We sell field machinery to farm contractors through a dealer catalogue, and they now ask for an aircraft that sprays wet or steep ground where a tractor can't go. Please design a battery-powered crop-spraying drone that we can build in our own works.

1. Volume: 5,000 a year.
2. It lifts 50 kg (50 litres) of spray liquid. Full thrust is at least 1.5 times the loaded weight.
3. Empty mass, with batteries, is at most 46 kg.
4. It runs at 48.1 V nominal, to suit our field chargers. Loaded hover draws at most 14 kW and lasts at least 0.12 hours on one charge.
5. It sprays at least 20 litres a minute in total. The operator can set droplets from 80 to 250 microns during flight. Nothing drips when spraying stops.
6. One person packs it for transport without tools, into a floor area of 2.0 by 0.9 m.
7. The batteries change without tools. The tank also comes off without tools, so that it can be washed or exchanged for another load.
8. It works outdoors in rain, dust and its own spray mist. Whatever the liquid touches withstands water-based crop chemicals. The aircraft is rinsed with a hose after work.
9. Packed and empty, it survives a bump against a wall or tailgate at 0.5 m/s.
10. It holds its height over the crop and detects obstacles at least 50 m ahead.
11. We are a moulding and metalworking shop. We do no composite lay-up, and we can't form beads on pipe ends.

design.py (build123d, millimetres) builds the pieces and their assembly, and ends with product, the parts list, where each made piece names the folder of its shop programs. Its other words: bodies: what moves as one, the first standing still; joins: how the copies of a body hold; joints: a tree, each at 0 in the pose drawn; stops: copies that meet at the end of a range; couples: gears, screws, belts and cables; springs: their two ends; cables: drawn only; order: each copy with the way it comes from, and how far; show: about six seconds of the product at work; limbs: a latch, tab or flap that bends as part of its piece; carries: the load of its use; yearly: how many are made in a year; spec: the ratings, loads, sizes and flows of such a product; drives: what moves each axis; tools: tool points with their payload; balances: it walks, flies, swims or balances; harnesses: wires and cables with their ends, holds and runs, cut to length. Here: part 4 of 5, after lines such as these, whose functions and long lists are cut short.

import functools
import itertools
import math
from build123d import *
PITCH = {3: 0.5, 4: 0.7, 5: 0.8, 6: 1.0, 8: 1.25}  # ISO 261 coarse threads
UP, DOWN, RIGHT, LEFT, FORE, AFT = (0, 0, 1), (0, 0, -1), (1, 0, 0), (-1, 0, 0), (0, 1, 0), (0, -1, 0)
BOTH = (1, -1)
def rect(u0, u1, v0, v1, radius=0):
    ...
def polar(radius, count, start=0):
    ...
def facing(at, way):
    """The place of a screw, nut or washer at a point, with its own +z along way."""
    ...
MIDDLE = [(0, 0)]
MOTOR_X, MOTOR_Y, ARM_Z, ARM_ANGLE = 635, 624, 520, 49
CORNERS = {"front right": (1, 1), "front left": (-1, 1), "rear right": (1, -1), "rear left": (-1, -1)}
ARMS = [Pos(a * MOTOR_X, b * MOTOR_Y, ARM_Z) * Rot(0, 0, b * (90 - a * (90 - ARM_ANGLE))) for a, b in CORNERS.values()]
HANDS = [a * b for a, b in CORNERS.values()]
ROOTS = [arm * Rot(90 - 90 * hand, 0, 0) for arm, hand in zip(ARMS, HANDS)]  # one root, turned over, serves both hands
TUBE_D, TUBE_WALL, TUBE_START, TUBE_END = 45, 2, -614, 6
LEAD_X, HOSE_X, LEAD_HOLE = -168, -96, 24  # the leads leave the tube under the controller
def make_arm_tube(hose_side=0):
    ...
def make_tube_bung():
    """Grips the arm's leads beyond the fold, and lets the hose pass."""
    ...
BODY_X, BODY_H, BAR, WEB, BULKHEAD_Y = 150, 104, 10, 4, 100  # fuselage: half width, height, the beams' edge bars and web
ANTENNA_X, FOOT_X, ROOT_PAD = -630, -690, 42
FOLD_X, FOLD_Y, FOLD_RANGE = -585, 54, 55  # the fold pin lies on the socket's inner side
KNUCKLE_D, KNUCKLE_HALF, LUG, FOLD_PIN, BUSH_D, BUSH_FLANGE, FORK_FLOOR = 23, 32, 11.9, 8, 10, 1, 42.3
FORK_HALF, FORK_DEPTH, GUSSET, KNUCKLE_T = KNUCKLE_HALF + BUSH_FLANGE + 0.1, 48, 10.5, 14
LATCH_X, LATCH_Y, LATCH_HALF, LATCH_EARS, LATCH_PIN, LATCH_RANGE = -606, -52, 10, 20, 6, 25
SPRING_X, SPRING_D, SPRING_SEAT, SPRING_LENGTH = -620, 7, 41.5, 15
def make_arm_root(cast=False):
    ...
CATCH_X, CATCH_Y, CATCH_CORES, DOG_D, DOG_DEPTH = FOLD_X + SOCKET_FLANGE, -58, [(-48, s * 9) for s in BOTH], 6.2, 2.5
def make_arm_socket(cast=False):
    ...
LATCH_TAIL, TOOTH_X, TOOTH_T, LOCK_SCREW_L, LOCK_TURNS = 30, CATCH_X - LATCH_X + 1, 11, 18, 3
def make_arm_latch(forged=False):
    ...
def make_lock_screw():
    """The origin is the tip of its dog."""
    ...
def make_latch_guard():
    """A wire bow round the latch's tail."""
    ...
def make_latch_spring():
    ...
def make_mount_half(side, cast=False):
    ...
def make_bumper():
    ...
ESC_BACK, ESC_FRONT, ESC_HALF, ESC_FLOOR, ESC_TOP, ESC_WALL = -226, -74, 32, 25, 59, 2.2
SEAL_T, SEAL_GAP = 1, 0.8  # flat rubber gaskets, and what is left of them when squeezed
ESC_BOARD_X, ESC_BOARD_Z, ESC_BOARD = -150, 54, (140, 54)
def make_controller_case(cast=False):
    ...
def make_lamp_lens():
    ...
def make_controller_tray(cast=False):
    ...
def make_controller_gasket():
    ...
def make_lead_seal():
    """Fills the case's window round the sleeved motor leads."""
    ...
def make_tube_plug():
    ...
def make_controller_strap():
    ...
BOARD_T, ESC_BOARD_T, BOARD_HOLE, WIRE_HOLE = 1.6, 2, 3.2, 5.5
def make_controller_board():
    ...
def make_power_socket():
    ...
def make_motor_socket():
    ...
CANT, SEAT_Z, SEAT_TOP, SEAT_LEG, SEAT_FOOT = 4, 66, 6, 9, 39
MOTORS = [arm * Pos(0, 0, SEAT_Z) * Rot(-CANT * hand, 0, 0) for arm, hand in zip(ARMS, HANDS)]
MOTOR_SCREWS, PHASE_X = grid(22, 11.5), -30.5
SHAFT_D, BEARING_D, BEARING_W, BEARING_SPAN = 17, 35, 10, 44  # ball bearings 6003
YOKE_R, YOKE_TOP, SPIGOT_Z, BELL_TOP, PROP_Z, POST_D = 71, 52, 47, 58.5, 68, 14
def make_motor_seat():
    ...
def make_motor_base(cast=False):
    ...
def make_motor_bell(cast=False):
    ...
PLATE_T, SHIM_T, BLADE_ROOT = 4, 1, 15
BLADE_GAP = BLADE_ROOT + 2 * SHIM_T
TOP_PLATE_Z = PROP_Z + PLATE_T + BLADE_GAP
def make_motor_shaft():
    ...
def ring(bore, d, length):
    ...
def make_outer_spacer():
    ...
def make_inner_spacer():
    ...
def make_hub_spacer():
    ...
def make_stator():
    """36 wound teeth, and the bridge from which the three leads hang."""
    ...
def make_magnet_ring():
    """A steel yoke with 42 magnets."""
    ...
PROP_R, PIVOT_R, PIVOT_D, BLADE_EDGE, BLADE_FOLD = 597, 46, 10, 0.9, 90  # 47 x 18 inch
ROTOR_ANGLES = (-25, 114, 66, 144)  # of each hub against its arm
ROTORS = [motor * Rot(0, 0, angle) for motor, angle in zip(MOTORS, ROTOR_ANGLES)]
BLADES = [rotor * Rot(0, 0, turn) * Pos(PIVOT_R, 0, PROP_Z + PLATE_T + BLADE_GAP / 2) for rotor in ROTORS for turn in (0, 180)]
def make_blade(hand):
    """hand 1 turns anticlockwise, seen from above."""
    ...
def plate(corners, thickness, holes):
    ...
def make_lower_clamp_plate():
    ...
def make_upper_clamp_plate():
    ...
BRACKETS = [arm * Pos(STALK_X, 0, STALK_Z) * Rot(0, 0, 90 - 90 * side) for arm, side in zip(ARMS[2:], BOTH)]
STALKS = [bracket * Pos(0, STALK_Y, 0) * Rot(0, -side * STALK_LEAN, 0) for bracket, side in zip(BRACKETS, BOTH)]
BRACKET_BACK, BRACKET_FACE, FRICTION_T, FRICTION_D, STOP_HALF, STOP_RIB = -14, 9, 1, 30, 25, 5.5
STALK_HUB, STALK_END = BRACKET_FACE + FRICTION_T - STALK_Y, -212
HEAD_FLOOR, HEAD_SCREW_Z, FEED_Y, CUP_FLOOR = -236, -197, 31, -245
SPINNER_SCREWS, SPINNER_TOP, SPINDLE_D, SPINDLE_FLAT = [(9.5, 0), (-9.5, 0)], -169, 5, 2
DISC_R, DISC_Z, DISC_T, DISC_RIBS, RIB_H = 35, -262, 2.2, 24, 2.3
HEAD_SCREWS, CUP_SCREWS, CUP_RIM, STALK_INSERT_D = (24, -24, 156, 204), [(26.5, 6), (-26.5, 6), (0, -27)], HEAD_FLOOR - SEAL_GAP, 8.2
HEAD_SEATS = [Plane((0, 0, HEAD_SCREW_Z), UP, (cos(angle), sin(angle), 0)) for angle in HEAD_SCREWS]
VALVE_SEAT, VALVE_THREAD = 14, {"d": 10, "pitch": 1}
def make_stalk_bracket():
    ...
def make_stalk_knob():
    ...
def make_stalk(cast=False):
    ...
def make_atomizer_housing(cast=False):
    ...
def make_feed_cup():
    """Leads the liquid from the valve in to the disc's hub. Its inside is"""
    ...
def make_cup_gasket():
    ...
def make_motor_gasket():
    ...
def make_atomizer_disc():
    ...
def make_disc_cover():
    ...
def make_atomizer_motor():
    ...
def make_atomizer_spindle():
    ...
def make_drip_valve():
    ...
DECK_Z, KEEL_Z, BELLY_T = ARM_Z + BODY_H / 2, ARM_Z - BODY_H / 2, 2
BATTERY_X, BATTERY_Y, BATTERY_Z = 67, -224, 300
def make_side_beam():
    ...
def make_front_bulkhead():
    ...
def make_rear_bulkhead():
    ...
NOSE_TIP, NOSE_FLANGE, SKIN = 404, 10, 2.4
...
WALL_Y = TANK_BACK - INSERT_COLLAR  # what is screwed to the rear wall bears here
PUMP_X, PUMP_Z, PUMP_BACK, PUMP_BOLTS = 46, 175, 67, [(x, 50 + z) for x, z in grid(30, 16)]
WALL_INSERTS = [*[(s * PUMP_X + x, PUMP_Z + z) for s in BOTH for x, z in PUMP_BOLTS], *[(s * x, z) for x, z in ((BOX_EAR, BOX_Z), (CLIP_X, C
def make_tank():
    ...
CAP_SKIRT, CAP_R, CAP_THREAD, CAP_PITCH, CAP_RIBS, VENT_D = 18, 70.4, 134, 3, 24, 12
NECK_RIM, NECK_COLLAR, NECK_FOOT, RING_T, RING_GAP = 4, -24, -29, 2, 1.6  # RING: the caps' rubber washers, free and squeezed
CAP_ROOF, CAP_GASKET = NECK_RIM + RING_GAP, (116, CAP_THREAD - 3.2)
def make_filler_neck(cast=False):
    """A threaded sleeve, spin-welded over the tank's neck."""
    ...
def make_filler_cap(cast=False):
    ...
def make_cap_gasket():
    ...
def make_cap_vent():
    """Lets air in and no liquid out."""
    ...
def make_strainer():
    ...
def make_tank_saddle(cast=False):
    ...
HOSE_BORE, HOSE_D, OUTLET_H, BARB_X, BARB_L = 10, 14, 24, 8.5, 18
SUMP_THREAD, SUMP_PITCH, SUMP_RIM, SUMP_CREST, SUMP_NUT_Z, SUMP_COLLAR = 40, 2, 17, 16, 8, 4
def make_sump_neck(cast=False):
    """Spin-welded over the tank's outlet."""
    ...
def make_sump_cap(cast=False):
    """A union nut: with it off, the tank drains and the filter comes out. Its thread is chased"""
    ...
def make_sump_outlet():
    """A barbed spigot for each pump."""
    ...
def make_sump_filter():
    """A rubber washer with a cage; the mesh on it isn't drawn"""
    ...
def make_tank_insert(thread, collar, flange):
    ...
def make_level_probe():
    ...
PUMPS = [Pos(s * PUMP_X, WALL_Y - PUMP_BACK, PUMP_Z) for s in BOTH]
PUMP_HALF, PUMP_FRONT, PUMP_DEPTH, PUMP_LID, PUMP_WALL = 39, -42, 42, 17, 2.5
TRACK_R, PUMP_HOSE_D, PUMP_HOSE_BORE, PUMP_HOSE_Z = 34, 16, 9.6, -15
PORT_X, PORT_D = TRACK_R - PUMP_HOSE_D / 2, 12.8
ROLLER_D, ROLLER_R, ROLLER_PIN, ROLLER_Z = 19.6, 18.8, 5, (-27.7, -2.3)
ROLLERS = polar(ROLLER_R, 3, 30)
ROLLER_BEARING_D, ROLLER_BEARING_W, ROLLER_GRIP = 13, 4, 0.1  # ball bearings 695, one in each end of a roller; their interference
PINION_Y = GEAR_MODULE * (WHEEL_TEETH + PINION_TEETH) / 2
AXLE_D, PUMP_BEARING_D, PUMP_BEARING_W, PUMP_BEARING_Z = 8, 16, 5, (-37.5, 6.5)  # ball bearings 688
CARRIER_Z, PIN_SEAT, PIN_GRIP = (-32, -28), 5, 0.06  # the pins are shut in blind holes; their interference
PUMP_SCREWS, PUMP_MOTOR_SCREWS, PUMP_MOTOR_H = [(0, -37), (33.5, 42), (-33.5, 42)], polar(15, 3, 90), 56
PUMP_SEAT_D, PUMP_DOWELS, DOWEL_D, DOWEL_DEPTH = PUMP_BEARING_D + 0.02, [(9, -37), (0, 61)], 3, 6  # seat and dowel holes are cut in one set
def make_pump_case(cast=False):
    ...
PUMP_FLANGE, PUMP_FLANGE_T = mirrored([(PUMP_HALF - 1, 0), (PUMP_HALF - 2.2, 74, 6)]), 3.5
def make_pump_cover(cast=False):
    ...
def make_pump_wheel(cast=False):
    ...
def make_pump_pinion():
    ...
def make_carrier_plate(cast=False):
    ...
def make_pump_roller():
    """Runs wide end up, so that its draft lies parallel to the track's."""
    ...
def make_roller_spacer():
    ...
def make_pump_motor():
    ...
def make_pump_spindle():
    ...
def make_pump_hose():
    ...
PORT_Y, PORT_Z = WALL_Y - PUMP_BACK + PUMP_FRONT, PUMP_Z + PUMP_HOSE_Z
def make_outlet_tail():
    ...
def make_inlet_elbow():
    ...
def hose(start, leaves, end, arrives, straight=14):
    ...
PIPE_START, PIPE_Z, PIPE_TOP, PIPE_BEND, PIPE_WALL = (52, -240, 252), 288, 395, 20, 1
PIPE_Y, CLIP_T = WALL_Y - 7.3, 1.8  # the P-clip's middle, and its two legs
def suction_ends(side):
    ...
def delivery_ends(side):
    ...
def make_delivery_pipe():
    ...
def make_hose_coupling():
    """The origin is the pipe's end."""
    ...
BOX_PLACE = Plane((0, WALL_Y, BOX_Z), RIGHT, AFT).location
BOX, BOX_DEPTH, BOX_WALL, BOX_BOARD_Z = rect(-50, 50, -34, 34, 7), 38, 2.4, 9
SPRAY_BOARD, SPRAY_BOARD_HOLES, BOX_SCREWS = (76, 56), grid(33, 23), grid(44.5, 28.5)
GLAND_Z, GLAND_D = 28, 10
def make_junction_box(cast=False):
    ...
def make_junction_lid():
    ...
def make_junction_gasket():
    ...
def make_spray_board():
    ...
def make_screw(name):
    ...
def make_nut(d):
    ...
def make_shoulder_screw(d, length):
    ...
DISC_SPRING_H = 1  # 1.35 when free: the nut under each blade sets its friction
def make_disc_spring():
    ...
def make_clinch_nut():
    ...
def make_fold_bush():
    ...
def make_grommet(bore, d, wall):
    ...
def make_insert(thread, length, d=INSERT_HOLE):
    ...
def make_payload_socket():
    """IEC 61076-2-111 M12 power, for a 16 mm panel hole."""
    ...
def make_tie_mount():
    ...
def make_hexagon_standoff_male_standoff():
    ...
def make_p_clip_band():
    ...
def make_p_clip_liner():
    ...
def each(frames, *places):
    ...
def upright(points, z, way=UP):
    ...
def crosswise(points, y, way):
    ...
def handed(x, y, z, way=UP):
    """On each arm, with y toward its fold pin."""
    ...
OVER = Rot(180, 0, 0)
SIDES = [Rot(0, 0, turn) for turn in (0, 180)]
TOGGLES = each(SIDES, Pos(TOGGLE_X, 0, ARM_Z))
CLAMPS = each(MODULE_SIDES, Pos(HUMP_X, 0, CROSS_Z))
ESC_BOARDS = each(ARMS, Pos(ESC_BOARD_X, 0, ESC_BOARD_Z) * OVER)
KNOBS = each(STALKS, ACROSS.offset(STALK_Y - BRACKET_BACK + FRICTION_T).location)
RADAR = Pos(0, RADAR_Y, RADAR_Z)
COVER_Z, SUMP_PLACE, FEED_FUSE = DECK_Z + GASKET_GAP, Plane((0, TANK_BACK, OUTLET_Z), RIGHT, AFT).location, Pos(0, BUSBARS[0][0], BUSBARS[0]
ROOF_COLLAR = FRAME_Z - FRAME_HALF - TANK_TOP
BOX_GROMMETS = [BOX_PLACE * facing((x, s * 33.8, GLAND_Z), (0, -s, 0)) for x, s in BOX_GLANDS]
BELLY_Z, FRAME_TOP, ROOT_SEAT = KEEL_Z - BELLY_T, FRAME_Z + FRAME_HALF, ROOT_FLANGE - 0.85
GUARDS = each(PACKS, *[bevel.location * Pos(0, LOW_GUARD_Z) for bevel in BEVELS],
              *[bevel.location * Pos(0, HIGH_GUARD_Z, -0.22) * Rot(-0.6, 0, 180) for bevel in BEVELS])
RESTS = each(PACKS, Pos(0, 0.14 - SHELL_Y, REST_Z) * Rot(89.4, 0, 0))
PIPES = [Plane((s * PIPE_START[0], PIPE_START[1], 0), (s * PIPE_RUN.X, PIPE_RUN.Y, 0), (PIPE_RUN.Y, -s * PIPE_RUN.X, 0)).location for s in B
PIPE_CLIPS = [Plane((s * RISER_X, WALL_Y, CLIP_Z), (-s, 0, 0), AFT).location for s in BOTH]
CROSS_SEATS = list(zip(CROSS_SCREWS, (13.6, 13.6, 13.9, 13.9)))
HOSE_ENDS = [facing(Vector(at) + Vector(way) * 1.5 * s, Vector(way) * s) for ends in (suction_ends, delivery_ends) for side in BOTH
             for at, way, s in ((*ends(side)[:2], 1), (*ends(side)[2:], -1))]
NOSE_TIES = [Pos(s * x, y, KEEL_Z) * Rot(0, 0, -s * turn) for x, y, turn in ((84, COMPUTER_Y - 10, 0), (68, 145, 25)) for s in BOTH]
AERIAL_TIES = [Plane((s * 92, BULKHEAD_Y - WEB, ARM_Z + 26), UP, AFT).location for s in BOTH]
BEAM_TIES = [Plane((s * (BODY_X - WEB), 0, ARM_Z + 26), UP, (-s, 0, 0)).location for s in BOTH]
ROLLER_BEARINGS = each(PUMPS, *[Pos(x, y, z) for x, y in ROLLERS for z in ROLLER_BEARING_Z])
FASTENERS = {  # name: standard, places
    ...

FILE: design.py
    "Shell screw": ("ISO7380 M3x5", each(PACKS, *[bevel.location * Pos(0, LID_SCREW_Z) for bevel in BEVELS])),
    "Grip screw": ("TAPPING 4.2x13", each(PACKS, *upright(GRIP_SCREWS, LID_TOP + GRIP_SEAT))),
    "Rest screw": ("ISO7380 M4x14", each(RESTS, Pos(0, 0, REST_SEAT))),
    "Rest nut": ("ISO10511 M4", each(RESTS, Pos(0, 0, -SHELL_T - PACK_WALL) * OVER)),
    "Frame bolt": ("ISO4017 M5x60", upright(FRAME_BOLTS, FRAME_Z - FRAME_HALF, DOWN)),
    "Frame nut": ("ISO7040 M5", upright(FRAME_BOLTS, FRAME_TOP)),
    "Tank bolt": ("ISO4762 M6x70", upright(TANK_BOLTS, FRAME_TOP + HOOK_T)),
    "Hanger bolt": ("ISO4762 M6x65", upright(HANGER_BOLTS, FRAME_TOP)),
    "Clamp screw": ("ISO4762 M5x22", each(CLAMPS, *[facing((CLAMP_EAR, y, z), RIGHT) for y, z in CLAMP_SCREWS])),
    "Clamp nut": ("ISO7040 M5", each(CLAMPS, *[facing((-CLAMP_EAR, y, z), LEFT) for y, z in CLAMP_SCREWS])),
    "Cross screw": ("ISO7380 M4x35", [facing((x, MODULE_Y - seat, CROSS_Z), AFT) for x, seat in CROSS_SEATS]),
    "Cross nut": ("ISO10511 M4", [facing((x, MODULE_Y + seat, CROSS_Z), FORE) for x, seat in CROSS_SEATS]),
    "Pump bolt": ("ISO4762 M5x12", each(PUMPS, *[facing((x, PUMP_BACK - PUMP_FLANGE_T - 0.5 + z / 100, z), AFT) for x, z in PUMP_BOLTS])),
    "Pump screw": ("TAPPING 4.2x32", each(PUMPS, *upright(PUMP_SCREWS, PUMP_LID))),
    "Pump motor screw": ("ISO7380 M3x8", each(PUMPS, *[facing((x, PINION_Y + y, PUMP_LID - PUMP_WALL), DOWN) for x, y in PUMP_MOTOR_SCREWS])),
    "Clip screw": ("ISO4762 M5x12", crosswise(WALL_INSERTS[-2:], WALL_Y - CLIP_T, AFT)),
    "Box bolt": ("ISO4762 M5x12", crosswise(WALL_INSERTS[-4:-2], WALL_Y - PUMP_FLANGE_T, AFT)),
    "Box screw": ("TAPPING 2.9x13", each([BOX_PLACE], *upright(BOX_SCREWS, BOX_DEPTH + GASKET_GAP + EAR_T))),
    "Spray board screw": ("TAPPING 2.9x8", each([BOX_PLACE], *upright(SPRAY_BOARD_HOLES, BOX_BOARD_Z + BOARD_T))),
}


def copies(piece, places):
    return [place * piece for place in places]


def fasteners(name):
    standard, places = FASTENERS[name]
    return copies(make_screw(standard) if "x" in standard else make_nut(int(standard[-1])), places)


if __name__ == "__main__":
    assembly = Compound(children=[
        *copies(make_side_beam(), each(SIDES, Pos(BODY_X, 0, ARM_Z))),  # Side beam
        Pos(0, BULKHEAD_Y, ARM_Z) * Rot(0, 0, 90) * make_front_bulkhead(),  # Front bulkhead-1
        Pos(0, -BULKHEAD_Y, ARM_Z) * Rot(0, 0, -90) * make_rear_bulkhead(),  # Rear bulkhead-1
        Pos(0, 0, BELLY_Z) * make_belly_plate(),  # Belly plate-1
        *copies(make_clinch_nut(), upright(BELLY_NUTS, BELLY_Z, DOWN)),  # Belly nut
        *copies(make_grommet(HOSE_BORE + 0.4, GROMMET_D, BELLY_T), upright(GROMMETS, BELLY_Z)),  # Belly grommet
        Pos(*PAYLOAD_AT, BELLY_Z) * make_payload_socket(),  # Payload socket-1
        Pos(*PAYLOAD_AT, KEEL_Z) * plate(polar(11, 6), 3, [(MIDDLE, PAYLOAD_D)]),  # Payload socket nut-1
        *copies(make_tie_mount(), NOSE_TIES + AERIAL_TIES + BEAM_TIES),  # Tie mount
        Pos(0, 0, COVER_Z) * make_top_cover(),  # Top cover-1
        Pos(0, 0, DECK_Z) * make_cover_gasket(),  # Cover gasket-1
        Pos(0, 0, KEEL_Z) * make_nose_cover(),  # Nose cover-1
        Plane((0, BULKHEAD_Y, KEEL_Z), LEFT, FORE).location * make_nose_gasket(),  # Nose gasket-1
        facing((0, NOSE_TIP - LENS_Z * NOSE_LEAN, KEEL_Z + LENS_Z), (0, 1, NOSE_LEAN)) * ring(0, 24, 1),  # Camera window-1
        *copies(make_handle(), each(SIDES, Pos(BODY_X - BAR / 2, 0, COVER_Z + EAR_T))),  # Handle
        *copies(make_arm_root(), ROOTS),  # Arm root
        *copies(make_locating_foot(), FEET),  # Locating foot
        *copies(make_antenna(24, 38, 76), each(ARMS[:2], Pos(ANTENNA_X, 0, ROOT_PAD))),  # Positioning antenna
        *copies(make_antenna(18, 30, 89), each(ARMS[2:], Pos(ANTENNA_X, 0, ROOT_PAD))),  # Radio antenna
        *copies(plate(polar(7.5, 6), 4, [(MIDDLE, 8)]), each(ARMS, Pos(ANTENNA_X, 0, ANTENNA_NUT_Z) * OVER)),  # Antenna nut
        *copies(make_toggle_post(), each(TOGGLES, Pos(-POST_DEPTH, 0, 0))),  # Toggle post
        *copies(make_toggle_base(), TOGGLES),  # Toggle base
        *copies(make_toggle_lever(), TOGGLES),  # Toggle lever
        *copies(make_toggle_bail(), TOGGLES),  # Toggle bail
        *copies(make_busbar(), [Pos(0, y, z) for y, z in BUSBARS]),  # Busbar
        FEED_FUSE * make_feed_fuse(),  # Feed fuse-1
        Pos(0, HUB_Y, KEEL_Z + STANDOFF) * make_distribution_board(),  # Distribution board-1
        *copies(make_hexagon_standoff_male_standoff(), upright(STANDOFFS, KEEL_Z)),  # Standoff
        Pos(0, COMPUTER_Y, KEEL_Z) * make_flight_computer(),  # Flight computer-1
        Pos(*TERRAIN_AT, KEEL_Z) * make_terrain_radar(),  # Terrain radar-1
        Pos(*DOWN_CAMERA_AT, KEEL_Z) * make_camera(True),  # Downward camera-1
        Pos(*FRONT_CAMERA_AT, KEEL_Z) * make_camera(False),  # Forward camera-1
        Pos(0, RADAR_Y, KEEL_Z) * make_radar_yoke(),  # Radar yoke-1
        RADAR * make_obstacle_radar(),  # Obstacle radar-1
        RADAR * make_radar_servo(),  # Radar servo-1
        RADAR * make_servo_shaft(),  # Radar servo shaft-1
        RADAR * facing((-RADAR_HALF, 0, 0), LEFT) * make_shoulder_screw(6, 10),  # Radar pin-1
        Pos(0, 0, 0) * make_battery_bay(),  # Battery bay-1
        *copies(make_rating_plate(), [plane.location for plane in RATING_PLATES]),  # Rating plate
        *copies(make_battery_catch(), [plane.location for plane in FLAPS]),  # Battery catch
        *copies(make_battery_socket(), PACKS),  # Battery socket
        *copies(make_battery_foot(), PACKS),  # Battery foot
        *copies(make_cell_stack(), PACKS),  # Cell stack
        *copies(make_battery_manager(), PACKS),  # Battery manager
        *copies(make_battery_shell(), each(PACKS, *SIDES)),  # Battery shell
        *copies(make_battery_lid(), PACKS),  # Battery lid
        *copies(make_insert(3, 4), each(PACKS, *[bevel.location * Pos(0, LOW_GUARD_Z, -SHELL_T - 0.2) for bevel in BEVELS])),  # Foot insert
        *copies(make_insert(3, 4), each(PACKS, *each([bevel.location for bevel in BEVELS], Pos(0, LID_SCREW_Z, -SHELL_T - 0.2), Pos(0, HIGH_GUARD_Z, -0.3)))),  # Lid insert
        *copies(make_battery_grip(), each(PACKS, Pos(0, 0, LID_TOP))),  # Battery grip
        *copies(make_battery_rest(), RESTS),  # Battery rest
        *copies(make_corner_guard(), GUARDS),  # Corner guard
        *copies(make_arm_socket(), ROOTS),  # Arm socket
        *copies(make_fold_bush(), each(ROOTS, *[facing((FOLD_X, FOLD_Y, s * KNUCKLE_HALF), (0, 0, s)) for s in BOTH])),  # Fold bush
        *copies(make_shoulder_screw(FOLD_PIN, 2 * (FORK_HALF + LUG)), handed(FOLD_X, FOLD_Y, -FORK_HALF - LUG)),  # Fold pin
        *copies(make_arm_latch(), each(ROOTS, Pos(LATCH_X, LATCH_Y))),  # Arm latch
        *copies(ring(0, LATCH_PIN, 2 * LATCH_EARS), handed(LATCH_X, LATCH_Y, -LATCH_EARS)),  # Latch pin
        *copies(make_lock_screw(), each(ROOTS, facing((CATCH_X - DOG_DEPTH, LATCH_Y, 0), RIGHT))),  # Lock screw
        *copies(make_latch_guard(), ROOTS),  # Latch guard
        *copies(make_latch_spring(), each(ROOTS, facing((SPRING_X, -SPRING_SEAT, 0), AFT))),  # Latch spring
        *copies(make_arm_tube(), ARMS[:2]),  # Front arm tube
        ARMS[2] * make_arm_tube(1),  # Right arm tube-1
        ARMS[3] * make_arm_tube(-1),  # Left arm tube-1
        *copies(make_mount_half(1), ARMS),  # Left mount half
        *copies(make_mount_half(-1), ARMS),  # Right mount half
        *copies(ring(8.4, 18, 1.5), each(FASTENERS["Seat screw"][1], Pos(0, 0, -1.5))),  # Seat washer
        *copies(make_tube_bung(), ARMS),  # Tube bung
        *copies(make_tube_plug(), ARMS),  # Tube plug
        *copies(ring(LEAD_HOLE - 1.6, LEAD_HOLE - 0.1, 6), [arm * facing((HOSE_X, s * (TUBE_D / 2 + 0.1), 0), (0, -s, 0)) for arm, s in zip(ARMS[2:], BOTH)]),  # Hose bush
        *copies(make_bumper(), ARMS),  # Bumper
        *copies(make_controller_tray(), ARMS),  # Controller tray
        *copies(make_controller_strap(), ARMS),  # Controller strap
        *copies(make_controller_case(), ARMS),  # Controller case
        *copies(make_controller_board(), ESC_BOARDS),  # Controller board
        *copies(make_power_socket(), ARMS),  # Power socket
        *copies(make_motor_socket(), ARMS),  # Motor socket
        *copies(make_controller_gasket(), each(ARMS, Pos(0, 0, ESC_FLOOR))),  # Controller gasket
        *copies(make_lead_seal(), ARMS),  # Lead seal
        *copies(plate(rect(-1, 40, -27, 27), 2, []), each(ARMS, Pos(ESC_BOARD_X, 0, ESC_BOARD_Z + 1))),  # Thermal pad
        *copies(make_lamp_lens(), ARMS),  # Lamp lens
        *copies(make_motor_seat(), [arm * Rot(0, 0, 90 - 90 * hand) for arm, hand in zip(ARMS, HANDS)]),  # Motor seat
        *copies(ring(16.4, 17.9, SEAT_TOP), each(MOTORS, Pos(PHASE_X, 0, -SEAT_TOP))),  # Lead bush
        *copies(make_motor_base(), MOTORS),  # Motor base
        *copies(make_stator(), MOTORS),  # Stator
        *copies(make_magnet_ring(), ROTORS),  # Magnet ring
        *copies(ring(22.9, BEARING_D, BEARING_W), each(MOTORS, Pos(0, 0, 0), Pos(0, 0, BEARING_SPAN - BEARING_W))),  # Motor bearing outer ring
        *copies(ring(SHAFT_D, 22.8, BEARING_W), each(MOTORS, Pos(0, 0, 0), Pos(0, 0, BEARING_SPAN - BEARING_W))),  # Motor bearing inner ring
        *copies(make_outer_spacer(), each(MOTORS, Pos(0, 0, BEARING_W))),  # Outer spacer
        *copies(make_inner_spacer(), each(MOTORS, Pos(0, 0, BEARING_W))),  # Inner spacer
        *copies(make_motor_shaft(), ROTORS),  # Motor shaft
        *copies(ring(8.4, 22, 1.5), each(MOTORS, OVER)),  # Retainer washer
        *copies(make_motor_bell(), ROTORS),  # Motor bell
        *copies(make_lower_clamp_plate(), each(ROTORS, Pos(0, 0, PROP_Z))),  # Lower clamp plate
        *copies(make_hub_spacer(), each(ROTORS, Pos(0, 0, PROP_Z + PLATE_T))),  # Hub spacer
        *copies(make_upper_clamp_plate(), each(ROTORS, Pos(0, 0, TOP_PLATE_Z))),  # Upper clamp plate
        *copies(make_blade(-1), BLADES[:2] + BLADES[6:]),  # Clockwise blade
        *copies(make_blade(1), BLADES[2:6]),  # Anticlockwise blade
        *copies(ring(10.2, 30, SHIM_T), each(BLADES, Pos(0, 0, -BLADE_GAP / 2), Pos(0, 0, BLADE_ROOT / 2))),  # Blade washer
        *copies(make_disc_spring(), each(BLADES, Pos(0, 0, BLADE_GAP / 2 + PLATE_T))),  # Blade spring
        *copies(make_shoulder_screw(PIVOT_D, BLADE_GAP + 2 * PLATE_T), each(BLADES, Pos(0, 0, DISC_SPRING_H - BLADE_GAP / 2 - PLATE_T))),  # Blade bolt
        *copies(make_stalk_bracket(), BRACKETS),  # Stalk bracket
        *copies(make_stalk(), STALKS),  # Stalk
        *copies(make_insert(6, 10, STALK_INSERT_D), each(STALKS, facing((0, STALK_HUB, 0), AFT))),  # Stalk insert
        *copies(ring(6.4, FRICTION_D, FRICTION_T), each(BRACKETS, facing((0, BRACKET_FACE, 0), FORE), facing((0, BRACKET_BACK, 0), AFT))),  # Friction washer
        *copies(make_stalk_knob(), KNOBS),  # Stalk knob
        *copies(make_atomizer_housing(), STALKS),  # Atomizer housing
        *copies(make_insert(3, 4), each(STALKS, *[seat.offset(20).location for seat in HEAD_SEATS])),  # Head insert
        *copies(make_feed_cup(), STALKS),  # Feed cup
        *copies(make_cup_gasket(), each(STALKS, Pos(0, 0, HEAD_FLOOR - SEAL_T))),  # Cup gasket
        *copies(make_motor_gasket(), each(STALKS, Pos(0, 0, HEAD_FLOOR + 3 - SEAL_GAP))),  # Motor gasket
        *copies(make_atomizer_motor(), STALKS),  # Atomizer motor
        *copies(make_atomizer_spindle(), STALKS),  # Atomizer spindle
        *copies(make_atomizer_disc(), STALKS),  # Atomizer disc
        *copies(make_disc_cover(), STALKS),  # Disc cover
        *copies(make_drip_valve(), each(STALKS, Pos(0, FEED_Y, HEAD_FLOOR))),  # Drip valve
        *copies(make_frame_half(), [Pos(0, 0, FRAME_Z) * Rot(0, turn, 0) for turn in (180, 0)]),  # Frame half
        *copies(make_hook_plate(), each(SIDES, Pos(RAIL_X, 0, FRAME_TOP))),  # Hook plate
        MODULE_SIDES[0] * LEG_PLANE.location * make_leg(1),  # Right leg-1
        MODULE_SIDES[1] * LEG_PLANE.location * make_leg(-1),  # Left leg-1
        Pos(0, MODULE_Y, CROSS_Z) * make_cross_tube(),  # Cross tube-1
        *copies(make_clamp_tee(), CLAMPS),  # Clamp tee
        *copies(make_clamp_cap(), CLAMPS),  # Clamp cap
        Pos(0, MODULE_Y, CROSS_Z) * make_tank_saddle(),  # Tank saddle-1
        Pos(0, 0, 0) * make_tank(),  # Tank-1
        *copies(make_filler_cap(), [neck.location for neck in NECKS]),  # Filler cap
        *copies(make_filler_neck(), [neck.location for neck in NECKS]),  # Filler neck
        *copies(make_cap_gasket(), [neck.offset(CAP_ROOF - RING_T).location for neck in NECKS]),  # Cap gasket
        *copies(make_cap_vent(), [neck.offset(CAP_ROOF).location for neck in NECKS]),  # Cap vent
        *copies(make_strainer(), [neck.location for neck in NECKS]),  # Strainer
        SUMP_PLACE * make_sump_neck(),  # Sump neck-1
        SUMP_PLACE * Pos(0, 0, SUMP_RIM) * make_sump_filter(),  # Sump filter-1
        SUMP_PLACE * make_sump_outlet(),  # Sump outlet-1
        SUMP_PLACE * make_sump_cap(),  # Sump cap-1
        *copies(make_tank_insert(5, INSERT_COLLAR, 22), crosswise(WALL_INSERTS, TANK_BACK, AFT)),  # Wall insert
        *copies(make_tank_insert(6, ROOF_COLLAR, 34), upright(ROOF_BOLTS, TANK_TOP)),  # Roof insert
        Pos(*PROBE_AT, TANK_TOP) * OVER * make_grommet(15, PROBE_D, TANK_WALL),  # Probe seal-1
        Pos(*PROBE_AT, TANK_TOP) * make_level_probe(),  # Level probe-1
        *copies(make_pump_case(), PUMPS),  # Pump case
        *copies(make_pump_cover(), PUMPS),  # Pump cover
        *copies(ring(0, DOWEL_D, 10), each(PUMPS, *upright(PUMP_DOWELS, -5))),  # Pump dowel
        *copies(make_pump_motor(), each(PUMPS, Pos(0, PINION_Y))),  # Pump motor
        *copies(make_pump_spindle(), each(PUMPS, Pos(0, PINION_Y))),  # Pump spindle
        *copies(make_pump_pinion(), each(PUMPS, Pos(0, PINION_Y))),  # Pump pinion
        *copies(make_pump_wheel(), PUMPS),  # Pump wheel
        *copies(make_carrier_plate(), PUMPS),  # Carrier plate
        *copies(ring(0, AXLE_D, 50), each(PUMPS, Pos(0, 0, PUMP_BEARING_Z[0] - 0.5))),  # Pump axle
        *copies(ring(10.7, PUMP_BEARING_D, PUMP_BEARING_W), each(PUMPS, *[Pos(0, 0, z) for z in PUMP_BEARING_Z])),  # Pump bearing outer ring
        *copies(ring(AXLE_D, 10.6, PUMP_BEARING_W), each(PUMPS, *[Pos(0, 0, z) for z in PUMP_BEARING_Z])),  # Pump bearing inner ring
        *copies(ring(0, ROLLER_PIN, 36), each(PUMPS, *upright(ROLLERS, CARRIER_Z[1] - PIN_SEAT))),  # Roller pin
        *copies(make_pump_roller(), each(PUMPS, *upright(ROLLERS, ROLLER_Z[1], DOWN))),  # Pump roller
        *copies(ring(7.7, ROLLER_BEARING_D, ROLLER_BEARING_W), ROLLER_BEARINGS),  # Roller bearing outer ring
        *copies(ring(ROLLER_PIN, 7.6, ROLLER_BEARING_W), ROLLER_BEARINGS),  # Roller bearing inner ring
        *copies(make_roller_spacer(), each(ROLLER_BEARINGS[::2], Pos(0, 0, ROLLER_BEARING_W))),  # Roller spacer
        *copies(make_pump_hose(), PUMPS),  # Pump hose

        *copies(ring(PUMP_HOSE_D - 0.6, PUMP_HOSE_D + 0.8, 5), each(PUMPS, *crosswise([(s * PORT_X, PUMP_HOSE_Z) for s in BOTH], PUMP_FRONT + 4, FORE))),  # Pump hose clip
        *copies(make_inlet_elbow(), [Plane((s * (PUMP_X - PORT_X), PORT_Y, PORT_Z), RIGHT, AFT).location for s in BOTH]),  # Inlet elbow
        *copies(make_outlet_tail(), [facing((s * (PUMP_X + PORT_X), PORT_Y, PORT_Z), AFT) for s in BOTH]),  # Outlet tail
        Pos(0, 0, 0) * hose(*suction_ends(1)),  # Right suction hose-1
        Pos(0, 0, 0) * hose(*suction_ends(-1)),  # Left suction hose-1
        Pos(0, 0, 0) * hose(*delivery_ends(1)),  # Right delivery hose-1
        Pos(0, 0, 0) * hose(*delivery_ends(-1)),  # Left delivery hose-1
        *copies(ring(HOSE_D - 0.6, HOSE_D + 0.8, 5), HOSE_ENDS),  # Hose clip
        *copies(make_delivery_pipe(), PIPES),  # Delivery pipe
        *copies(make_hose_coupling(), [Pos(s * RISER_X, PIPE_Y, PIPE_TOP) for s in BOTH]),  # Hose coupling
        *copies(make_p_clip_band(), PIPE_CLIPS),  # Pipe clip
        *copies(make_p_clip_liner(), PIPE_CLIPS),  # Pipe clip liner
        BOX_PLACE * make_junction_box(),  # Junction box-1
        BOX_PLACE * Pos(0, 0, BOX_DEPTH) * make_junction_gasket(),  # Junction gasket-1
        BOX_PLACE * Pos(0, 0, BOX_DEPTH + GASKET_GAP) * make_junction_lid(),  # Junction lid-1
        BOX_PLACE * Pos(0, 0, BOX_BOARD_Z) * make_spray_board(),  # Spray board-1
        *copies(make_grommet(6, GLAND_D, BOX_WALL), BOX_GROMMETS),  # Box grommet
        *fasteners("Root screw"),  # Root screw
        *fasteners("Tie screw"),  # Tie screw
        *fasteners("Fold nut"),  # Fold nut
        *fasteners("Spigot screw"),  # Spigot screw
        *fasteners("Mount bolt"),  # Mount bolt
        *fasteners("Mount nut"),  # Mount nut
        *fasteners("Seat screw"),  # Seat screw
        *fasteners("Lug screw"),  # Lug screw
        *fasteners("Bracket screw"),  # Bracket screw
        *fasteners("Lug nut"),  # Lug nut
        *fasteners("Bumper screw"),  # Bumper screw
        *fasteners("Case screw"),  # Case screw
        *fasteners("Strap screw"),  # Strap screw
        *fasteners("Controller screw"),  # Controller screw
        *fasteners("Motor screw"),  # Motor screw
        *fasteners("Retainer screw"),  # Retainer screw
        *fasteners("Hub screw"),  # Hub screw
        *fasteners("Crown screw"),  # Crown screw
        *fasteners("Blade nut"),  # Blade nut
        *fasteners("Knob bolt"),  # Knob bolt
        *fasteners("Head screw"),  # Head screw
        *fasteners("Cup screw"),  # Cup screw
        *fasteners("Atomizer screw"),  # Atomizer screw
        *fasteners("Disc screw"),  # Disc screw
        *fasteners("Belly screw"),  # Belly screw
        *fasteners("Cover screw"),  # Cover screw
        *fasteners("Nose screw"),  # Nose screw
        *fasteners("Nose roof screw"),  # Nose roof screw
        *fasteners("Unit screw"),  # Unit screw
        *fasteners("Servo screw"),  # Servo screw
        *fasteners("Board screw"),  # Board screw
        *fasteners("Handle screw"),  # Handle screw
        *fasteners("Foot screw"),  # Foot screw
        *fasteners("Toggle screw"),  # Toggle screw
        *fasteners("Post screw"),  # Post screw
        *fasteners("Busbar screw"),  # Busbar screw
        *fasteners("Terminal screw"),  # Terminal screw
        *fasteners("Bay screw"),  # Bay screw
        *fasteners("Socket screw"),  # Socket screw
        *fasteners("Plate screw"),  # Plate screw
        *fasteners("Plate nut"),  # Plate nut
        *fasteners("Catch nut"),  # Catch nut
        *fasteners("Catch screw"),  # Catch screw
        *fasteners("Guard screw"),  # Guard screw
        *fasteners("Shell screw"),  # Shell screw
        *fasteners("Grip screw"),  # Grip screw
        *fasteners("Rest screw"),  # Rest screw
        *fasteners("Rest nut"),  # Rest nut
        *fasteners("Frame bolt"),  # Frame bolt
        *fasteners("Frame nut"),  # Frame nut
        *fasteners("Tank bolt"),  # Tank bolt
        *fasteners("Hanger bolt"),  # Hanger bolt
        *fasteners("Clamp screw"),  # Clamp screw
        *fasteners("Clamp nut"),  # Clamp nut
        *fasteners("Cross screw"),  # Cross screw
        *fasteners("Cross nut"),  # Cross nut
        *fasteners("Pump bolt"),  # Pump bolt
        *fasteners("Pump screw"),  # Pump screw
        *fasteners("Pump motor screw"),  # Pump motor screw
        *fasteners("Clip screw"),  # Clip screw
        *fasteners("Box bolt"),  # Box bolt
        *fasteners("Box screw"),  # Box screw
        *fasteners("Spray board screw"),  # Spray board screw
    ])


# ---------------------------------------------------------------- The product
BLACK, BLACK_COAT = "#1c1d1f plastic", "#1a1b1d paint"
NYLON, ACETAL, DIE_CAST, ALLOY, STAINLESS = "PA6-GF30", "acetal (POM)", "aluminium A380", "aluminium 6061-T6", "stainless steel 304"
BLADE_STOCK, HINGE_ALLOY, EPDM, FKM = "PPS-GF40", "aluminium A356", "rubber EPDM", "rubber FKM"
OUTRUNNER = "frameless brushless outrunner motor, stator 136 x 27, 78 rpm/V, 48 V 4000 W"
SPINNER = "sealed brushless motor 30 x 64 with driver and two ball bearings, 48 V 80 W, 16000 rpm"
PUMP_DRIVE = "sealed brushless motor 48 x 56 with driver, direction input and Hall sensors, 48 V 100 W, 2700 rpm"
P_CLIP = "P-clip 10 mm, band 12 wide, rubber-lined steel, M5"
SERVO = "sealed geared servo 12 V 3 W, 0.8 N m"
TOGGLE = "adjustable toggle latch with safety catch and 5 mm bail, stainless, 1600 N"
BRIGHT = ("Seat screw", "Case screw", "Plate screw", "Catch screw", "Head screw", "Disc screw", "Cross screw", "Root screw", "Tie screw", "Atomizer screw", "Cup screw")


def made(material, finish):
    return {"material": material, "finish": finish}


def bought(name, material=None, finish=None, grams=None, **more):
    return {"bought": name} | ({"material": material, "finish": finish, "grams": grams} if material else {}) | more


def male(d, length):
    return {"male": True, "d": d, "pitch": PITCH[d], "from": [0, 0, 0], "to": [0, 0, -length]}


def female(d, places, start, end):
    return [{"male": False, "d": d, "pitch": PITCH[d], "from": [x, y, start], "to": [x, y, end]} for x, y in places]


def chased(outside, d, pitch, start, end):
    return {"threads": [{"male": outside, "d": d, "pitch": pitch, "from": [0, 0, start], "to": [0, 0, end]}]}


PANEL_THREAD = {"d": PAYLOAD_D, "pitch": 1.5, "from": [0, 0, 0]}
SOFT_HOSE = bought("braided silicone hose 10 x 14, 6 bar", "silicone", "#d9d5c9 plastic", 13, tube=HOSE_D)
pieces = {
    "Side beam": made(ALLOY, BLACK_COAT),
    "Front bulkhead": made(ALLOY, BLACK_COAT),
    "Rear bulkhead": made(ALLOY, BLACK_COAT),
    "Belly plate": made("aluminium 5052-H32", BLACK_COAT),
    "Belly nut": bought("CLINCH M3"),
    "Belly grommet": bought("rubber lip grommet 10 x 14 x 2", "rubber EPDM", "black rubber", 1),
    "Payload socket": bought("M12 power panel socket, 4 poles, 63 V 12 A, IP67, with leads", "brass C360", "nickel", 20, threads=[{"male": True, **PANEL_THREAD, "to": [0, 0, 10]}]),
    "Payload socket nut": bought("panel nut M16 x 1.5", "brass C360", "nickel", 3, threads=[{"male": False, **PANEL_THREAD, "to": [0, 0, 3]}]),
    "Tie mount": bought("self-adhesive cable tie mount 19 x 19", "PA6", BLACK, 0.7),
    "Top cover": made(DIE_CAST, BLACK_COAT),
    "Nose cover": made("ASA", BLACK),
    "Cover gasket": made("foam", "black rubber"),
    "Nose gasket": made("foam", "black rubber"),
    "Camera window": bought("cover glass 24 x 1", "glass", "clear", 1.1),
    "Handle": made(NYLON, BLACK),
    "Arm root": made(HINGE_ALLOY, BLACK_COAT),
    "Locating foot": made(NYLON, BLACK),
    "Positioning antenna": bought("helical RTK GNSS antenna, M8 stud with SMA socket", "ASA", BLACK, 45, threads=[male(8, ANTENNA_STUD)]),
    "Radio antenna": bought("2.4 and 5.8 GHz rod antenna, M8 stud with SMA socket", "ASA", BLACK, 30, threads=[male(8, ANTENNA_STUD)]),
    "Antenna nut": bought("ISO4035 M8"),
    "Toggle post": made(DIE_CAST, BLACK_COAT),
    "Toggle base": bought(TOGGLE, STAINLESS, STAINLESS, 28),
    "Toggle lever": bought(TOGGLE, STAINLESS, "blackened steel", 36),
    "Toggle bail": bought(TOGGLE, STAINLESS, STAINLESS, 25),
    "Busbar": made("copper", "orange paint"),
    "Feed fuse": bought("sealed bolt-down fuse 15 A 80 V, breaks 3 kA, with M5 tab and lead", "PBT-GF30 V0", BLACK, 6),
    "Distribution board": made("FR4", "green"),
    "Standoff": bought("male-female hexagon standoff M3 x 8 + 6, 5.5 across flats, brass", "brass", "brass", 1.78, threads=[male(3, 6) | {"from": [0, 0, -0.75]}, *female(3, MIDDLE, STANDOFF, 2)]),
    "Flight computer": bought("sealed flight computer with damped IMUs, compass, dual RTK receiver and radio, 12 V 15 W", ALLOY, BLACK_COAT, 380),
    "Terrain radar": bought("24 GHz terrain radar module, CAN, 12 V 1.5 W", "ASA", BLACK, 65),
    "Downward camera": bought("sealed USB mapping camera, 5 V 1 W", ALLOY, BLACK, 30),
    "Forward camera": bought("sealed USB pilot camera, 5 V 1 W", ALLOY, BLACK, 30),
    "Radar yoke": made("aluminium 5052-H32", BLACK_COAT),
    "Obstacle radar": bought("77 GHz obstacle radar module, 80 m, CAN, 12 V 6 W", "ASA", "dark grey plastic", 110, threads=[{"male": False, "d": 5, "pitch": PITCH[5], "from": [-RADAR_HALF, 0, 0], "to": [12 - YOKE_X, 0, 0]}]),
    "Radar servo": bought(SERVO, NYLON, BLACK, 30),
    "Radar servo shaft": bought(SERVO, STAINLESS, STAINLESS, 6),
    "Radar pin": bought("shoulder screw 6 x 10, M5, ISO 7379, 12.9, zinc flake", "alloy steel 12.9", "zinc steel", 6, threads=[male(5, 9.5)]),
    "Battery bay": made(NYLON, BLACK),
    "Rating plate": made("aluminium 5052-H32", "#2c2e31 paint"),
    "Battery catch": made(ACETAL, BLACK),
    "Battery socket": bought("floating blade socket 60 V 250 A, 400 A for 30 s, with two copper tongues", "PBT-GF30 V0", BLACK, 150, threads=[t for y, z in BUSBARS for t in female(5, [(0, y - BATTERY_Y)], z - BATTERY_Z, z - BATTERY_Z - 7)]),
    "Battery foot": made("PC-ABS V0", "#8d8d88 plastic"),
    "Cell stack": bought("potted lithium polymer stack 13S, 48.1 V 20 Ah 962 Wh, 10 C, 20 C for 30 s, with thermistors", "lithium cells", BLACK, 5600),
    "Battery manager": bought("potted battery protection and management module 13S 250 A, 400 A for 30 s, with 500 A fuse, precharge, power switch and blade plug", "PBT-GF30 V0", BLACK, 400),
    "Battery shell": made("aluminium 5052-H32", "#b9bbbd paint"),
    "Battery lid": made("PC-ABS V0", "#c4c6c8 plastic"),
    "Foot insert": bought("INSERT M3x4"),
    "Lid insert": bought("INSERT M3x4"),
    "Battery grip": made(NYLON, BLACK),
    "Battery rest": made(NYLON, BLACK),
    "Corner guard": made("TPU", BLACK),
    "Arm socket": made(HINGE_ALLOY, BLACK_COAT),
    "Fold bush": bought("flanged PTFE-lined steel bush 8 x 10 x 14, flange 15", "steel DC01", "tin", 3.6),
    "Fold pin": bought("shoulder screw 8 x 90, M6, ISO 7379, 12.9, zinc flake", "alloy steel 12.9", "zinc steel", 43, threads=[male(6, 11)]),
    "Arm latch": made("alloy steel 42CrMo4", "blackened steel"),
    "Latch pin": bought("hardened dowel pin 6 m6 x 40, stainless, ISO 8734", "stainless steel 420", STAINLESS, 8.8),
    "Lock screw": bought("star knob screw 25, M8 x 18 with dog point and locking patch, stainless", STAINLESS, BLACK, 14, threads=[male(8, 0) | {"from": [0, 0, LOCK_SCREW_L], "to": [0, 0, 3]}]),
    "Latch guard": made(STAINLESS, STAINLESS),
    "Latch spring": made(STAINLESS, STAINLESS),
    "Front arm tube": made(ALLOY, BLACK_COAT),
    "Right arm tube": made(ALLOY, BLACK_COAT),
    "Left arm tube": made(ALLOY, BLACK_COAT),
    "Left mount half": made(DIE_CAST, BLACK_COAT),
    "Right mount half": made(DIE_CAST, BLACK_COAT),
    "Seat washer": bought("washer 8.4 x 18 x 1.5, NF E 25-514 M, stainless", STAINLESS, STAINLESS, 2.4),
    "Tube bung": made("TPU", "black rubber"),
    "Tube plug": bought("ribbed plug for a 45 x 2 tube", "LDPE", BLACK, 3),
    "Hose bush": bought("nylon cable bush 22.4 x 23.9 x 6", "PA6", BLACK, 0.4),
    "Bumper": made("TPU", "#d80f2c plastic"),
    "Controller tray": made(NYLON, BLACK),
    "Controller strap": made(NYLON, BLACK),
    "Controller case": made(DIE_CAST, BLACK_COAT),
    "Controller board": made("FR4", "green"),
    "Power socket": bought("upright board socket for two 6 mm gold bullets, 60 V 120 A, 200 A for 30 s", "brass C360", "yellow plastic", 9),
    "Motor socket": bought("angled board socket for three 6 mm gold bullets, 60 V 120 A, 200 A for 30 s", "brass C360", "yellow plastic", 20),
    "Controller gasket": made(EPDM, "black rubber"),
    "Lead seal": made(EPDM, "black rubber"),
    "Thermal pad": bought("self-adhesive thermal gap pad 41 x 54 x 2, 6 W/mK", "silicone", "grey rubber", 11),
    "Lamp lens": made("PC", "clear"),
    "Motor seat": made(ALLOY, BLACK_COAT),
    "Lead bush": bought("nylon cable bush 16.4 x 17.9 x 6", "PA6", BLACK, 0.3),
    "Motor base": made(DIE_CAST, BLACK_COAT),
    "Stator": bought(OUTRUNNER, "electrical steel M270-35A", "copper", 900),
    "Magnet ring": bought(OUTRUNNER, "steel C45", "#26292c paint", 400),
    "Motor bearing outer ring": bought("BEARING 6003"),
    "Motor bearing inner ring": bought("BEARING 6003"),
    "Outer spacer": made(ALLOY, "aluminium"),
    "Inner spacer": made(ALLOY, "aluminium"),
    "Motor shaft": made("stainless steel 303", STAINLESS),
    "Retainer washer": bought("washer 8.4 x 22 x 1.5, NF E 25-514 L, stainless", STAINLESS, STAINLESS, 3.8),
    "Motor bell": made(DIE_CAST, BLACK_COAT),
    "Lower clamp plate": made("aluminium 7075-T6", "black anodised aluminium"),
    "Hub spacer": made(ALLOY, BLACK_COAT),
    "Upper clamp plate": made("aluminium 7075-T6", "black anodised aluminium"),
    "Clockwise blade": made(BLADE_STOCK, BLACK),
    "Anticlockwise blade": made(BLADE_STOCK, BLACK),
    "Blade washer": bought("PTFE friction washer 10.2 x 30 x 1", "PTFE", BLACK, 1.4),
    "Blade spring": bought("disc spring DIN 2093 B, 20 x 10.2 x 0.8, 748 N, stainless", "stainless spring steel 301", "black stainless steel", 1.5),
    "Blade bolt": bought("shoulder screw 10 x 25, M8, ISO 7379, 12.9, zinc flake", "alloy steel 12.9", "blackened steel", 29.7, threads=[male(8, 13)]),
    "Stalk bracket": made(NYLON, BLACK),
    "Stalk": made(NYLON, "#2a2c2f plastic"),
    "Stalk insert": bought("knurled heat-set insert M6 x 10 for an 8.2 mm hole", "brass C360", "brass", 2.4, threads=female(6, MIDDLE, 0, -10)),
    "Friction washer": bought("rubber friction washer 6.4 x 30 x 1", "rubber EPDM", "black rubber", 1),
    "Stalk knob": made(NYLON, BLACK),
    "Atomizer housing": made(NYLON, "#2a2c2f plastic"),
    "Head insert": bought("INSERT M3x4"),
    "Feed cup": made(NYLON, BLACK),
    "Cup gasket": made(FKM, "black rubber"),
    "Motor gasket": made(FKM, "black rubber"),
    "Atomizer motor": bought(SPINNER, ALLOY, BLACK_COAT, 210, threads=female(3, SPINNER_SCREWS, HEAD_FLOOR + 3, HEAD_FLOOR + 10)),
    "Atomizer spindle": bought(SPINNER, STAINLESS, STAINLESS, 8, threads=female(3, MIDDLE, DISC_Z + 3, DISC_Z + 10)),
    "Atomizer disc": made(ACETAL, BLACK),
    "Disc cover": made(ACETAL, BLACK),
    "Drip valve": bought("spring-loaded check fitting, opens at 0.3 bar, M10 x 1 to 10 mm push-in", "brass CW617N", "brass", 55, threads=[{"male": True, **VALVE_THREAD, "from": [0, 0, VALVE_SEAT], "to": [0, 0, 0]}]),
    "Frame half": made(NYLON, BLACK),
    "Hook plate": made(STAINLESS, STAINLESS),
    "Right leg": made(ALLOY, "#232528 paint"),
    "Left leg": made(ALLOY, "#232528 paint"),
    "Cross tube": made(ALLOY, BLACK_COAT),
    "Clamp tee": made(NYLON, BLACK),
    "Clamp cap": made(NYLON, BLACK),
    "Tank saddle": made(NYLON, BLACK),
    "Tank": made("HDPE", "#e6ddc8 plastic"),
    "Filler neck": made("HDPE", "#e6ddc8 plastic") | chased(True, CAP_THREAD, CAP_PITCH, -0.5, -CAP_SKIRT - 1),
    "Filler cap": made("PP", "#4a4440 plastic") | chased(False, CAP_THREAD, CAP_PITCH, -CAP_SKIRT, 0.5),
    "Cap gasket": made(FKM, "black rubber"),
    "Cap vent": bought("push-in umbrella vent valve for a 12 mm hole, opens inward at 10 mbar", FKM, "#c9c6bd plastic", 3),
    "Strainer": bought("filler strainer basket 103 x 80 with 110 rim, 50 mesh", "PP", "white plastic", 28),
    "Sump neck": made("HDPE", "#e6ddc8 plastic") | chased(True, SUMP_THREAD, SUMP_PITCH, SUMP_CREST, SUMP_NUT_Z - 1),
    "Sump cap": made("PP", "#e6ddc8 plastic") | chased(False, SUMP_THREAD, SUMP_PITCH, SUMP_NUT_Z, SUMP_RIM),
    "Sump outlet": made("PP", "#e6ddc8 plastic"),
    "Sump filter": bought("hat filter 50 mesh with 37 x 2 rubber washer", FKM, "black rubber", 4),
    "Wall insert": bought("blind spin-weld boss with M5 insert", "HDPE", "#e6ddc8 plastic", 5, threads=female(5, MIDDLE, INSERT_COLLAR, -10)),
    "Roof insert": bought("blind spin-weld boss 34 mm with M6 insert", "HDPE", "#e6ddc8 plastic", 11, threads=female(6, MIDDLE, ROOF_COLLAR, -10)),
    "Probe seal": bought("rubber grommet 15 x 20 x 3.5", "rubber FKM", "black rubber", 2),
    "Level probe": bought("capacitive level probe 270 mm with barbed 16 mm neck, 5 V 10 mA", "PP", BLACK, 55),
    "Pump case": made(NYLON, BLACK),
    "Pump cover": made(NYLON, BLACK),
    "Pump motor": bought(PUMP_DRIVE, ALLOY, BLACK_COAT, 300, threads=female(3, PUMP_MOTOR_SCREWS, PUMP_LID, PUMP_LID + 8)),
    "Pump spindle": bought(PUMP_DRIVE, STAINLESS, STAINLESS, 10),
    "Pump pinion": made("sintered steel", "steel"),
    "Pump wheel": made(ACETAL, "white plastic"),
    "Carrier plate": made(ACETAL, "white plastic"),
    "Pump axle": bought("ISO2338 8x50"),
    "Pump dowel": bought("ISO2338 3x10"),
    "Pump bearing outer ring": bought("BEARING 688"),
    "Pump bearing inner ring": bought("BEARING 688"),
    "Roller pin": bought("hardened dowel pin 5 h6 x 36, stainless", "stainless steel 420", STAINLESS, 5.5),
    "Pump roller": made(ACETAL, "white plastic"),
    "Roller bearing outer ring": bought("BEARING 695"),
    "Roller bearing inner ring": bought("BEARING 695"),
    "Roller spacer": made(ALLOY, "aluminium"),
    "Pump hose": bought("peristaltic pump hose 9.6 x 16, 2 bar", "TPE", "#dfe3e6 plastic", 20, tube=PUMP_HOSE_D),
    "Pump hose clip": bought("stepless ear clip 16 mm, stainless", STAINLESS, STAINLESS, 1.5, flexible=True),
    "Inlet elbow": bought("barbed hose elbow 10 mm with collar", "PP", BLACK, 5),
    "Outlet tail": bought("barbed hose tail 10 mm with collar", "PP", BLACK, 3),
    "Right suction hose": SOFT_HOSE,
    "Left suction hose": SOFT_HOSE,
    "Right delivery hose": SOFT_HOSE,
    "Left delivery hose": SOFT_HOSE,
    "Hose clip": bought("stepless ear clip 14 mm, stainless", STAINLESS, STAINLESS, 1.3, flexible=True),
    "Delivery pipe": made(STAINLESS, BLACK_COAT),
    "Hose coupling": bought("push-in union 10 mm with release collars and FKM seals", "PP", BLACK, 9),
    "Pipe clip": bought(P_CLIP, "zinc steel", "zinc steel", 5.4),
    "Pipe clip liner": bought(P_CLIP, "rubber", "black rubber", 1.1, flexible=True),
    "Junction box": made("PC-ABS V0", BLACK),
    "Junction gasket": made("foam", "black rubber"),
    "Junction lid": made("PC-ABS V0", BLACK),
    "Spray board": made("FR4", "green"),
    "Box grommet": bought("rubber membrane grommet 6 x 10 x 2.4, pierced by its cable", "rubber EPDM", "black rubber", 0.4),
}
for name, piece in pieces.items():
    if "bought" not in piece:
        piece["folder"] = name.lower().replace(" ", "_")
pieces |= {name: {"bought": standard, "finish": STAINLESS if name in BRIGHT else "black stainless steel"} for name, (standard, _) in FASTENERS.items()}

RIG, PAIR = range(1, 5), (1, 2)
ARM_NAMES, SIDE_NAMES = list(CORNERS), ("right", "left")
TUBES = ["Front arm tube-1", "Front arm tube-2", "Right arm tube-1", "Left arm tube-1"]
BLADE_COPIES = [f"{'Clockwise' if HANDS[k // 2] > 0 else 'Anticlockwise'} blade-{n}" for k, n in enumerate((1, 2, 1, 2, 3, 4, 3, 4))]


def share(name, k, count=1):
    """The copies that belong to the k-th arm, pump or pack."""
    return [f"{name}-{(k - 1) * count + n + 1}" for n in range(count)]


def kit(k, *names):
    return [copy for name in names for copy in (share(name, k) if isinstance(name, str) else share(name[0], k, name[1]))]


def point(frame, *at):
    return [round(v, 3) for v in (frame * Pos(*at)).position]


def way(frame, along):
    return [round(v, 6) for v in (frame * Pos(*along)).position - frame.position]


def put(names, along=None, frame=Location(), travel=120, **more):
    return {"put": [names] if isinstance(names, str) else names} | ({"from": way(frame, along), "travel": travel} if along else {}) | more


def drive_in(name, k=1, count=None):
    """Steps for a set of screws or nuts, each along its own axis."""
    standard, places = FASTENERS[name]
    steps = {}
    for copy in share(name, k, count or len(places)):
        steps.setdefault(tuple(way(places[int(copy.split("-")[1]) - 1], UP)), []).append(copy)
    return [put(names, along, travel=float(standard.partition("x")[2] or 8) + 4) for along, names in steps.items()]


def group(name, *steps):
    return {"group": name, "steps": list(steps)}


def joint(name, on, moves, frame, at, axis, **more):
    return {"name": name, "type": "hinge", "on": on, "moves": moves, "at": point(frame, *at), "axis": way(frame, axis)} | more


bodies, joins, joints, stops, couples, drives, springs = {"airframe": []}, [], [], [], [], [], []
parked, folded, unscrewed, released = {}, {}, {}, {}
for k, name, root, rotor, angle in zip(RIG, ARM_NAMES, ROOTS, ROTORS, ROTOR_ANGLES):
    arm, latch, lock, fold, spin = (f"{name} {what}" for what in ("arm", "latch", "lock screw", "fold", "rotor"))
    bodies[arm] = [TUBES[k - 1], *kit(
        k, "Tube bung", "Arm socket", ("Fold bush", 2), ("Spigot screw", 2), "Left mount half", "Right mount half", ("Mount bolt", 2), ("Mount nut", 2), ("Lug nut", 2),
        ("Seat screw", 4), ("Seat washer", 4), "Bumper", ("Bumper screw", 4), "Controller tray", "Controller strap", ("Strap screw", 2), "Controller case",
        ("Case screw", 4), "Controller board", ("Controller screw", 4), "Thermal pad", "Lamp lens", "Motor seat", "Lead bush", "Motor base", ("Motor screw", 4), "Stator",
        "Tube plug", "Power socket", "Motor socket", "Controller gasket", "Lead seal",
        ("Motor bearing outer ring", 2), "Outer spacer"), *(share("Lug screw", k, 2) if k < 3 else kit(k - 2, "Hose bush", "Stalk bracket", ("Bracket screw", 2)))]
    bodies[latch], bodies[lock] = share("Arm latch", k), share("Lock screw", k)
    bodies[spin] = kit(k, "Motor shaft", ("Motor bearing inner ring", 2), "Inner spacer", "Retainer washer", "Retainer screw", "Motor bell", "Magnet ring",
                       "Lower clamp plate", ("Hub screw", 4), "Hub spacer", "Upper clamp plate", "Crown screw", ("Blade washer", 4), ("Blade spring", 2),
                       ("Blade bolt", 2), ("Blade nut", 2))
    joins += [[copy, f"Motor shaft-{k}", "glue"] for copy in kit(k, "Crown screw", "Retainer screw")]
    joins += [[TUBES[k - 1], f"Arm socket-{k}", "glue"], *[[copy, TUBES[k - 1], "press"] for copy in kit(k, "Tube bung", "Tube plug")], *[[*kit(k, a, b), how] for a, b, how in (
        ("Stator", "Motor base", "glue"), ("Magnet ring", "Motor bell", "glue"), ("Lamp lens", "Controller case", "glue"), ("Thermal pad", "Controller case", "glue"),
        ("Power socket", "Controller board", "solder"), ("Motor socket", "Controller board", "solder"), ("Lead seal", "Controller tray", "glue"),
        ("Latch guard", "Arm root", "glue"), ("Latch pin", "Arm root", "press"), ("Lead bush", "Motor seat", "glue"), ("Motor shaft", "Motor bell", "press"))]]
    joins += [[copy, f"{seat}-{k}", "press"] for piece, seat in (("Fold bush", "Arm socket"), ("Motor bearing outer ring", "Motor base"),
                                                                 ("Motor bearing inner ring", "Motor shaft")) for copy in share(piece, k, 2)]
    stowed = {spin: 90 - angle, f"{name} blade 1": BLADE_FOLD, f"{name} blade 2": -BLADE_FOLD}
    parked, folded[fold], unscrewed[lock], released[latch] = parked | stowed, FOLD_RANGE, 360 * LOCK_TURNS, LATCH_RANGE
    joints += [joint(latch, "airframe", latch, root, (LATCH_X, LATCH_Y, 0), DOWN, range=[0, LATCH_RANGE], after={lock: unscrewed[lock]}),
               joint(lock, latch, lock, root, (LATCH_X + TOOTH_X + TOOTH_T / 2, LATCH_Y, 0), RIGHT, type="screw", pitch=PITCH[8], range=[0, unscrewed[lock]]),
               joint(fold, "airframe", arm, root, (FOLD_X, FOLD_Y, 0), UP, range=[0, FOLD_RANGE], after={lock: unscrewed[lock], latch: LATCH_RANGE} | stowed,
                     holds_by=kit(k, "Lock screw", "Arm socket")),
               joint(spin, arm, spin, rotor, (0, 0, BEARING_SPAN / 2), UP)]
    stops += [{"joint": fold, "at": at, "between": kit(k, "Arm socket", "Arm root")} for at in (0, FOLD_RANGE)]
    stops += [{"joint": latch, "at": at, "between": kit(k, "Arm latch", "Arm root")} for at in (0, LATCH_RANGE)]
    stops.append({"joint": lock, "at": 0, "between": kit(k, "Lock screw", "Arm socket")})
    springs.append({"copy": f"Latch spring-{k}", "from": ["airframe", point(root, SPRING_X, -SPRING_SEAT, 0)],
                    "to": [latch, point(root, SPRING_X, -SPRING_SEAT - SPRING_LENGTH, 0)]})
    drives.append({"joint": spin, "by": kit(k, "Stator", "Magnet ring"), "rated": 14, "peak": 25, "speed": 6 * 3300})
    for n in PAIR:
        blade, index = f"{name} blade {n}", 2 * k + n - 3
        bodies[blade] = [BLADE_COPIES[index]]
        joints.append(joint(blade, spin, blade, BLADES[index], (0, 0, 0), UP, range=[-BLADE_FOLD, BLADE_FOLD],
                            holds_by=[f"Blade washer-{2 * index + 1}", BLADE_COPIES[index]]))
        stops += [{"joint": blade, "at": s * BLADE_FOLD, "between": [BLADE_COPIES[index], share("Hub screw", k, 4)[screw]]}
                  for s, screw in zip(BOTH, ((0, 1), (3, 2))[n - 1])]
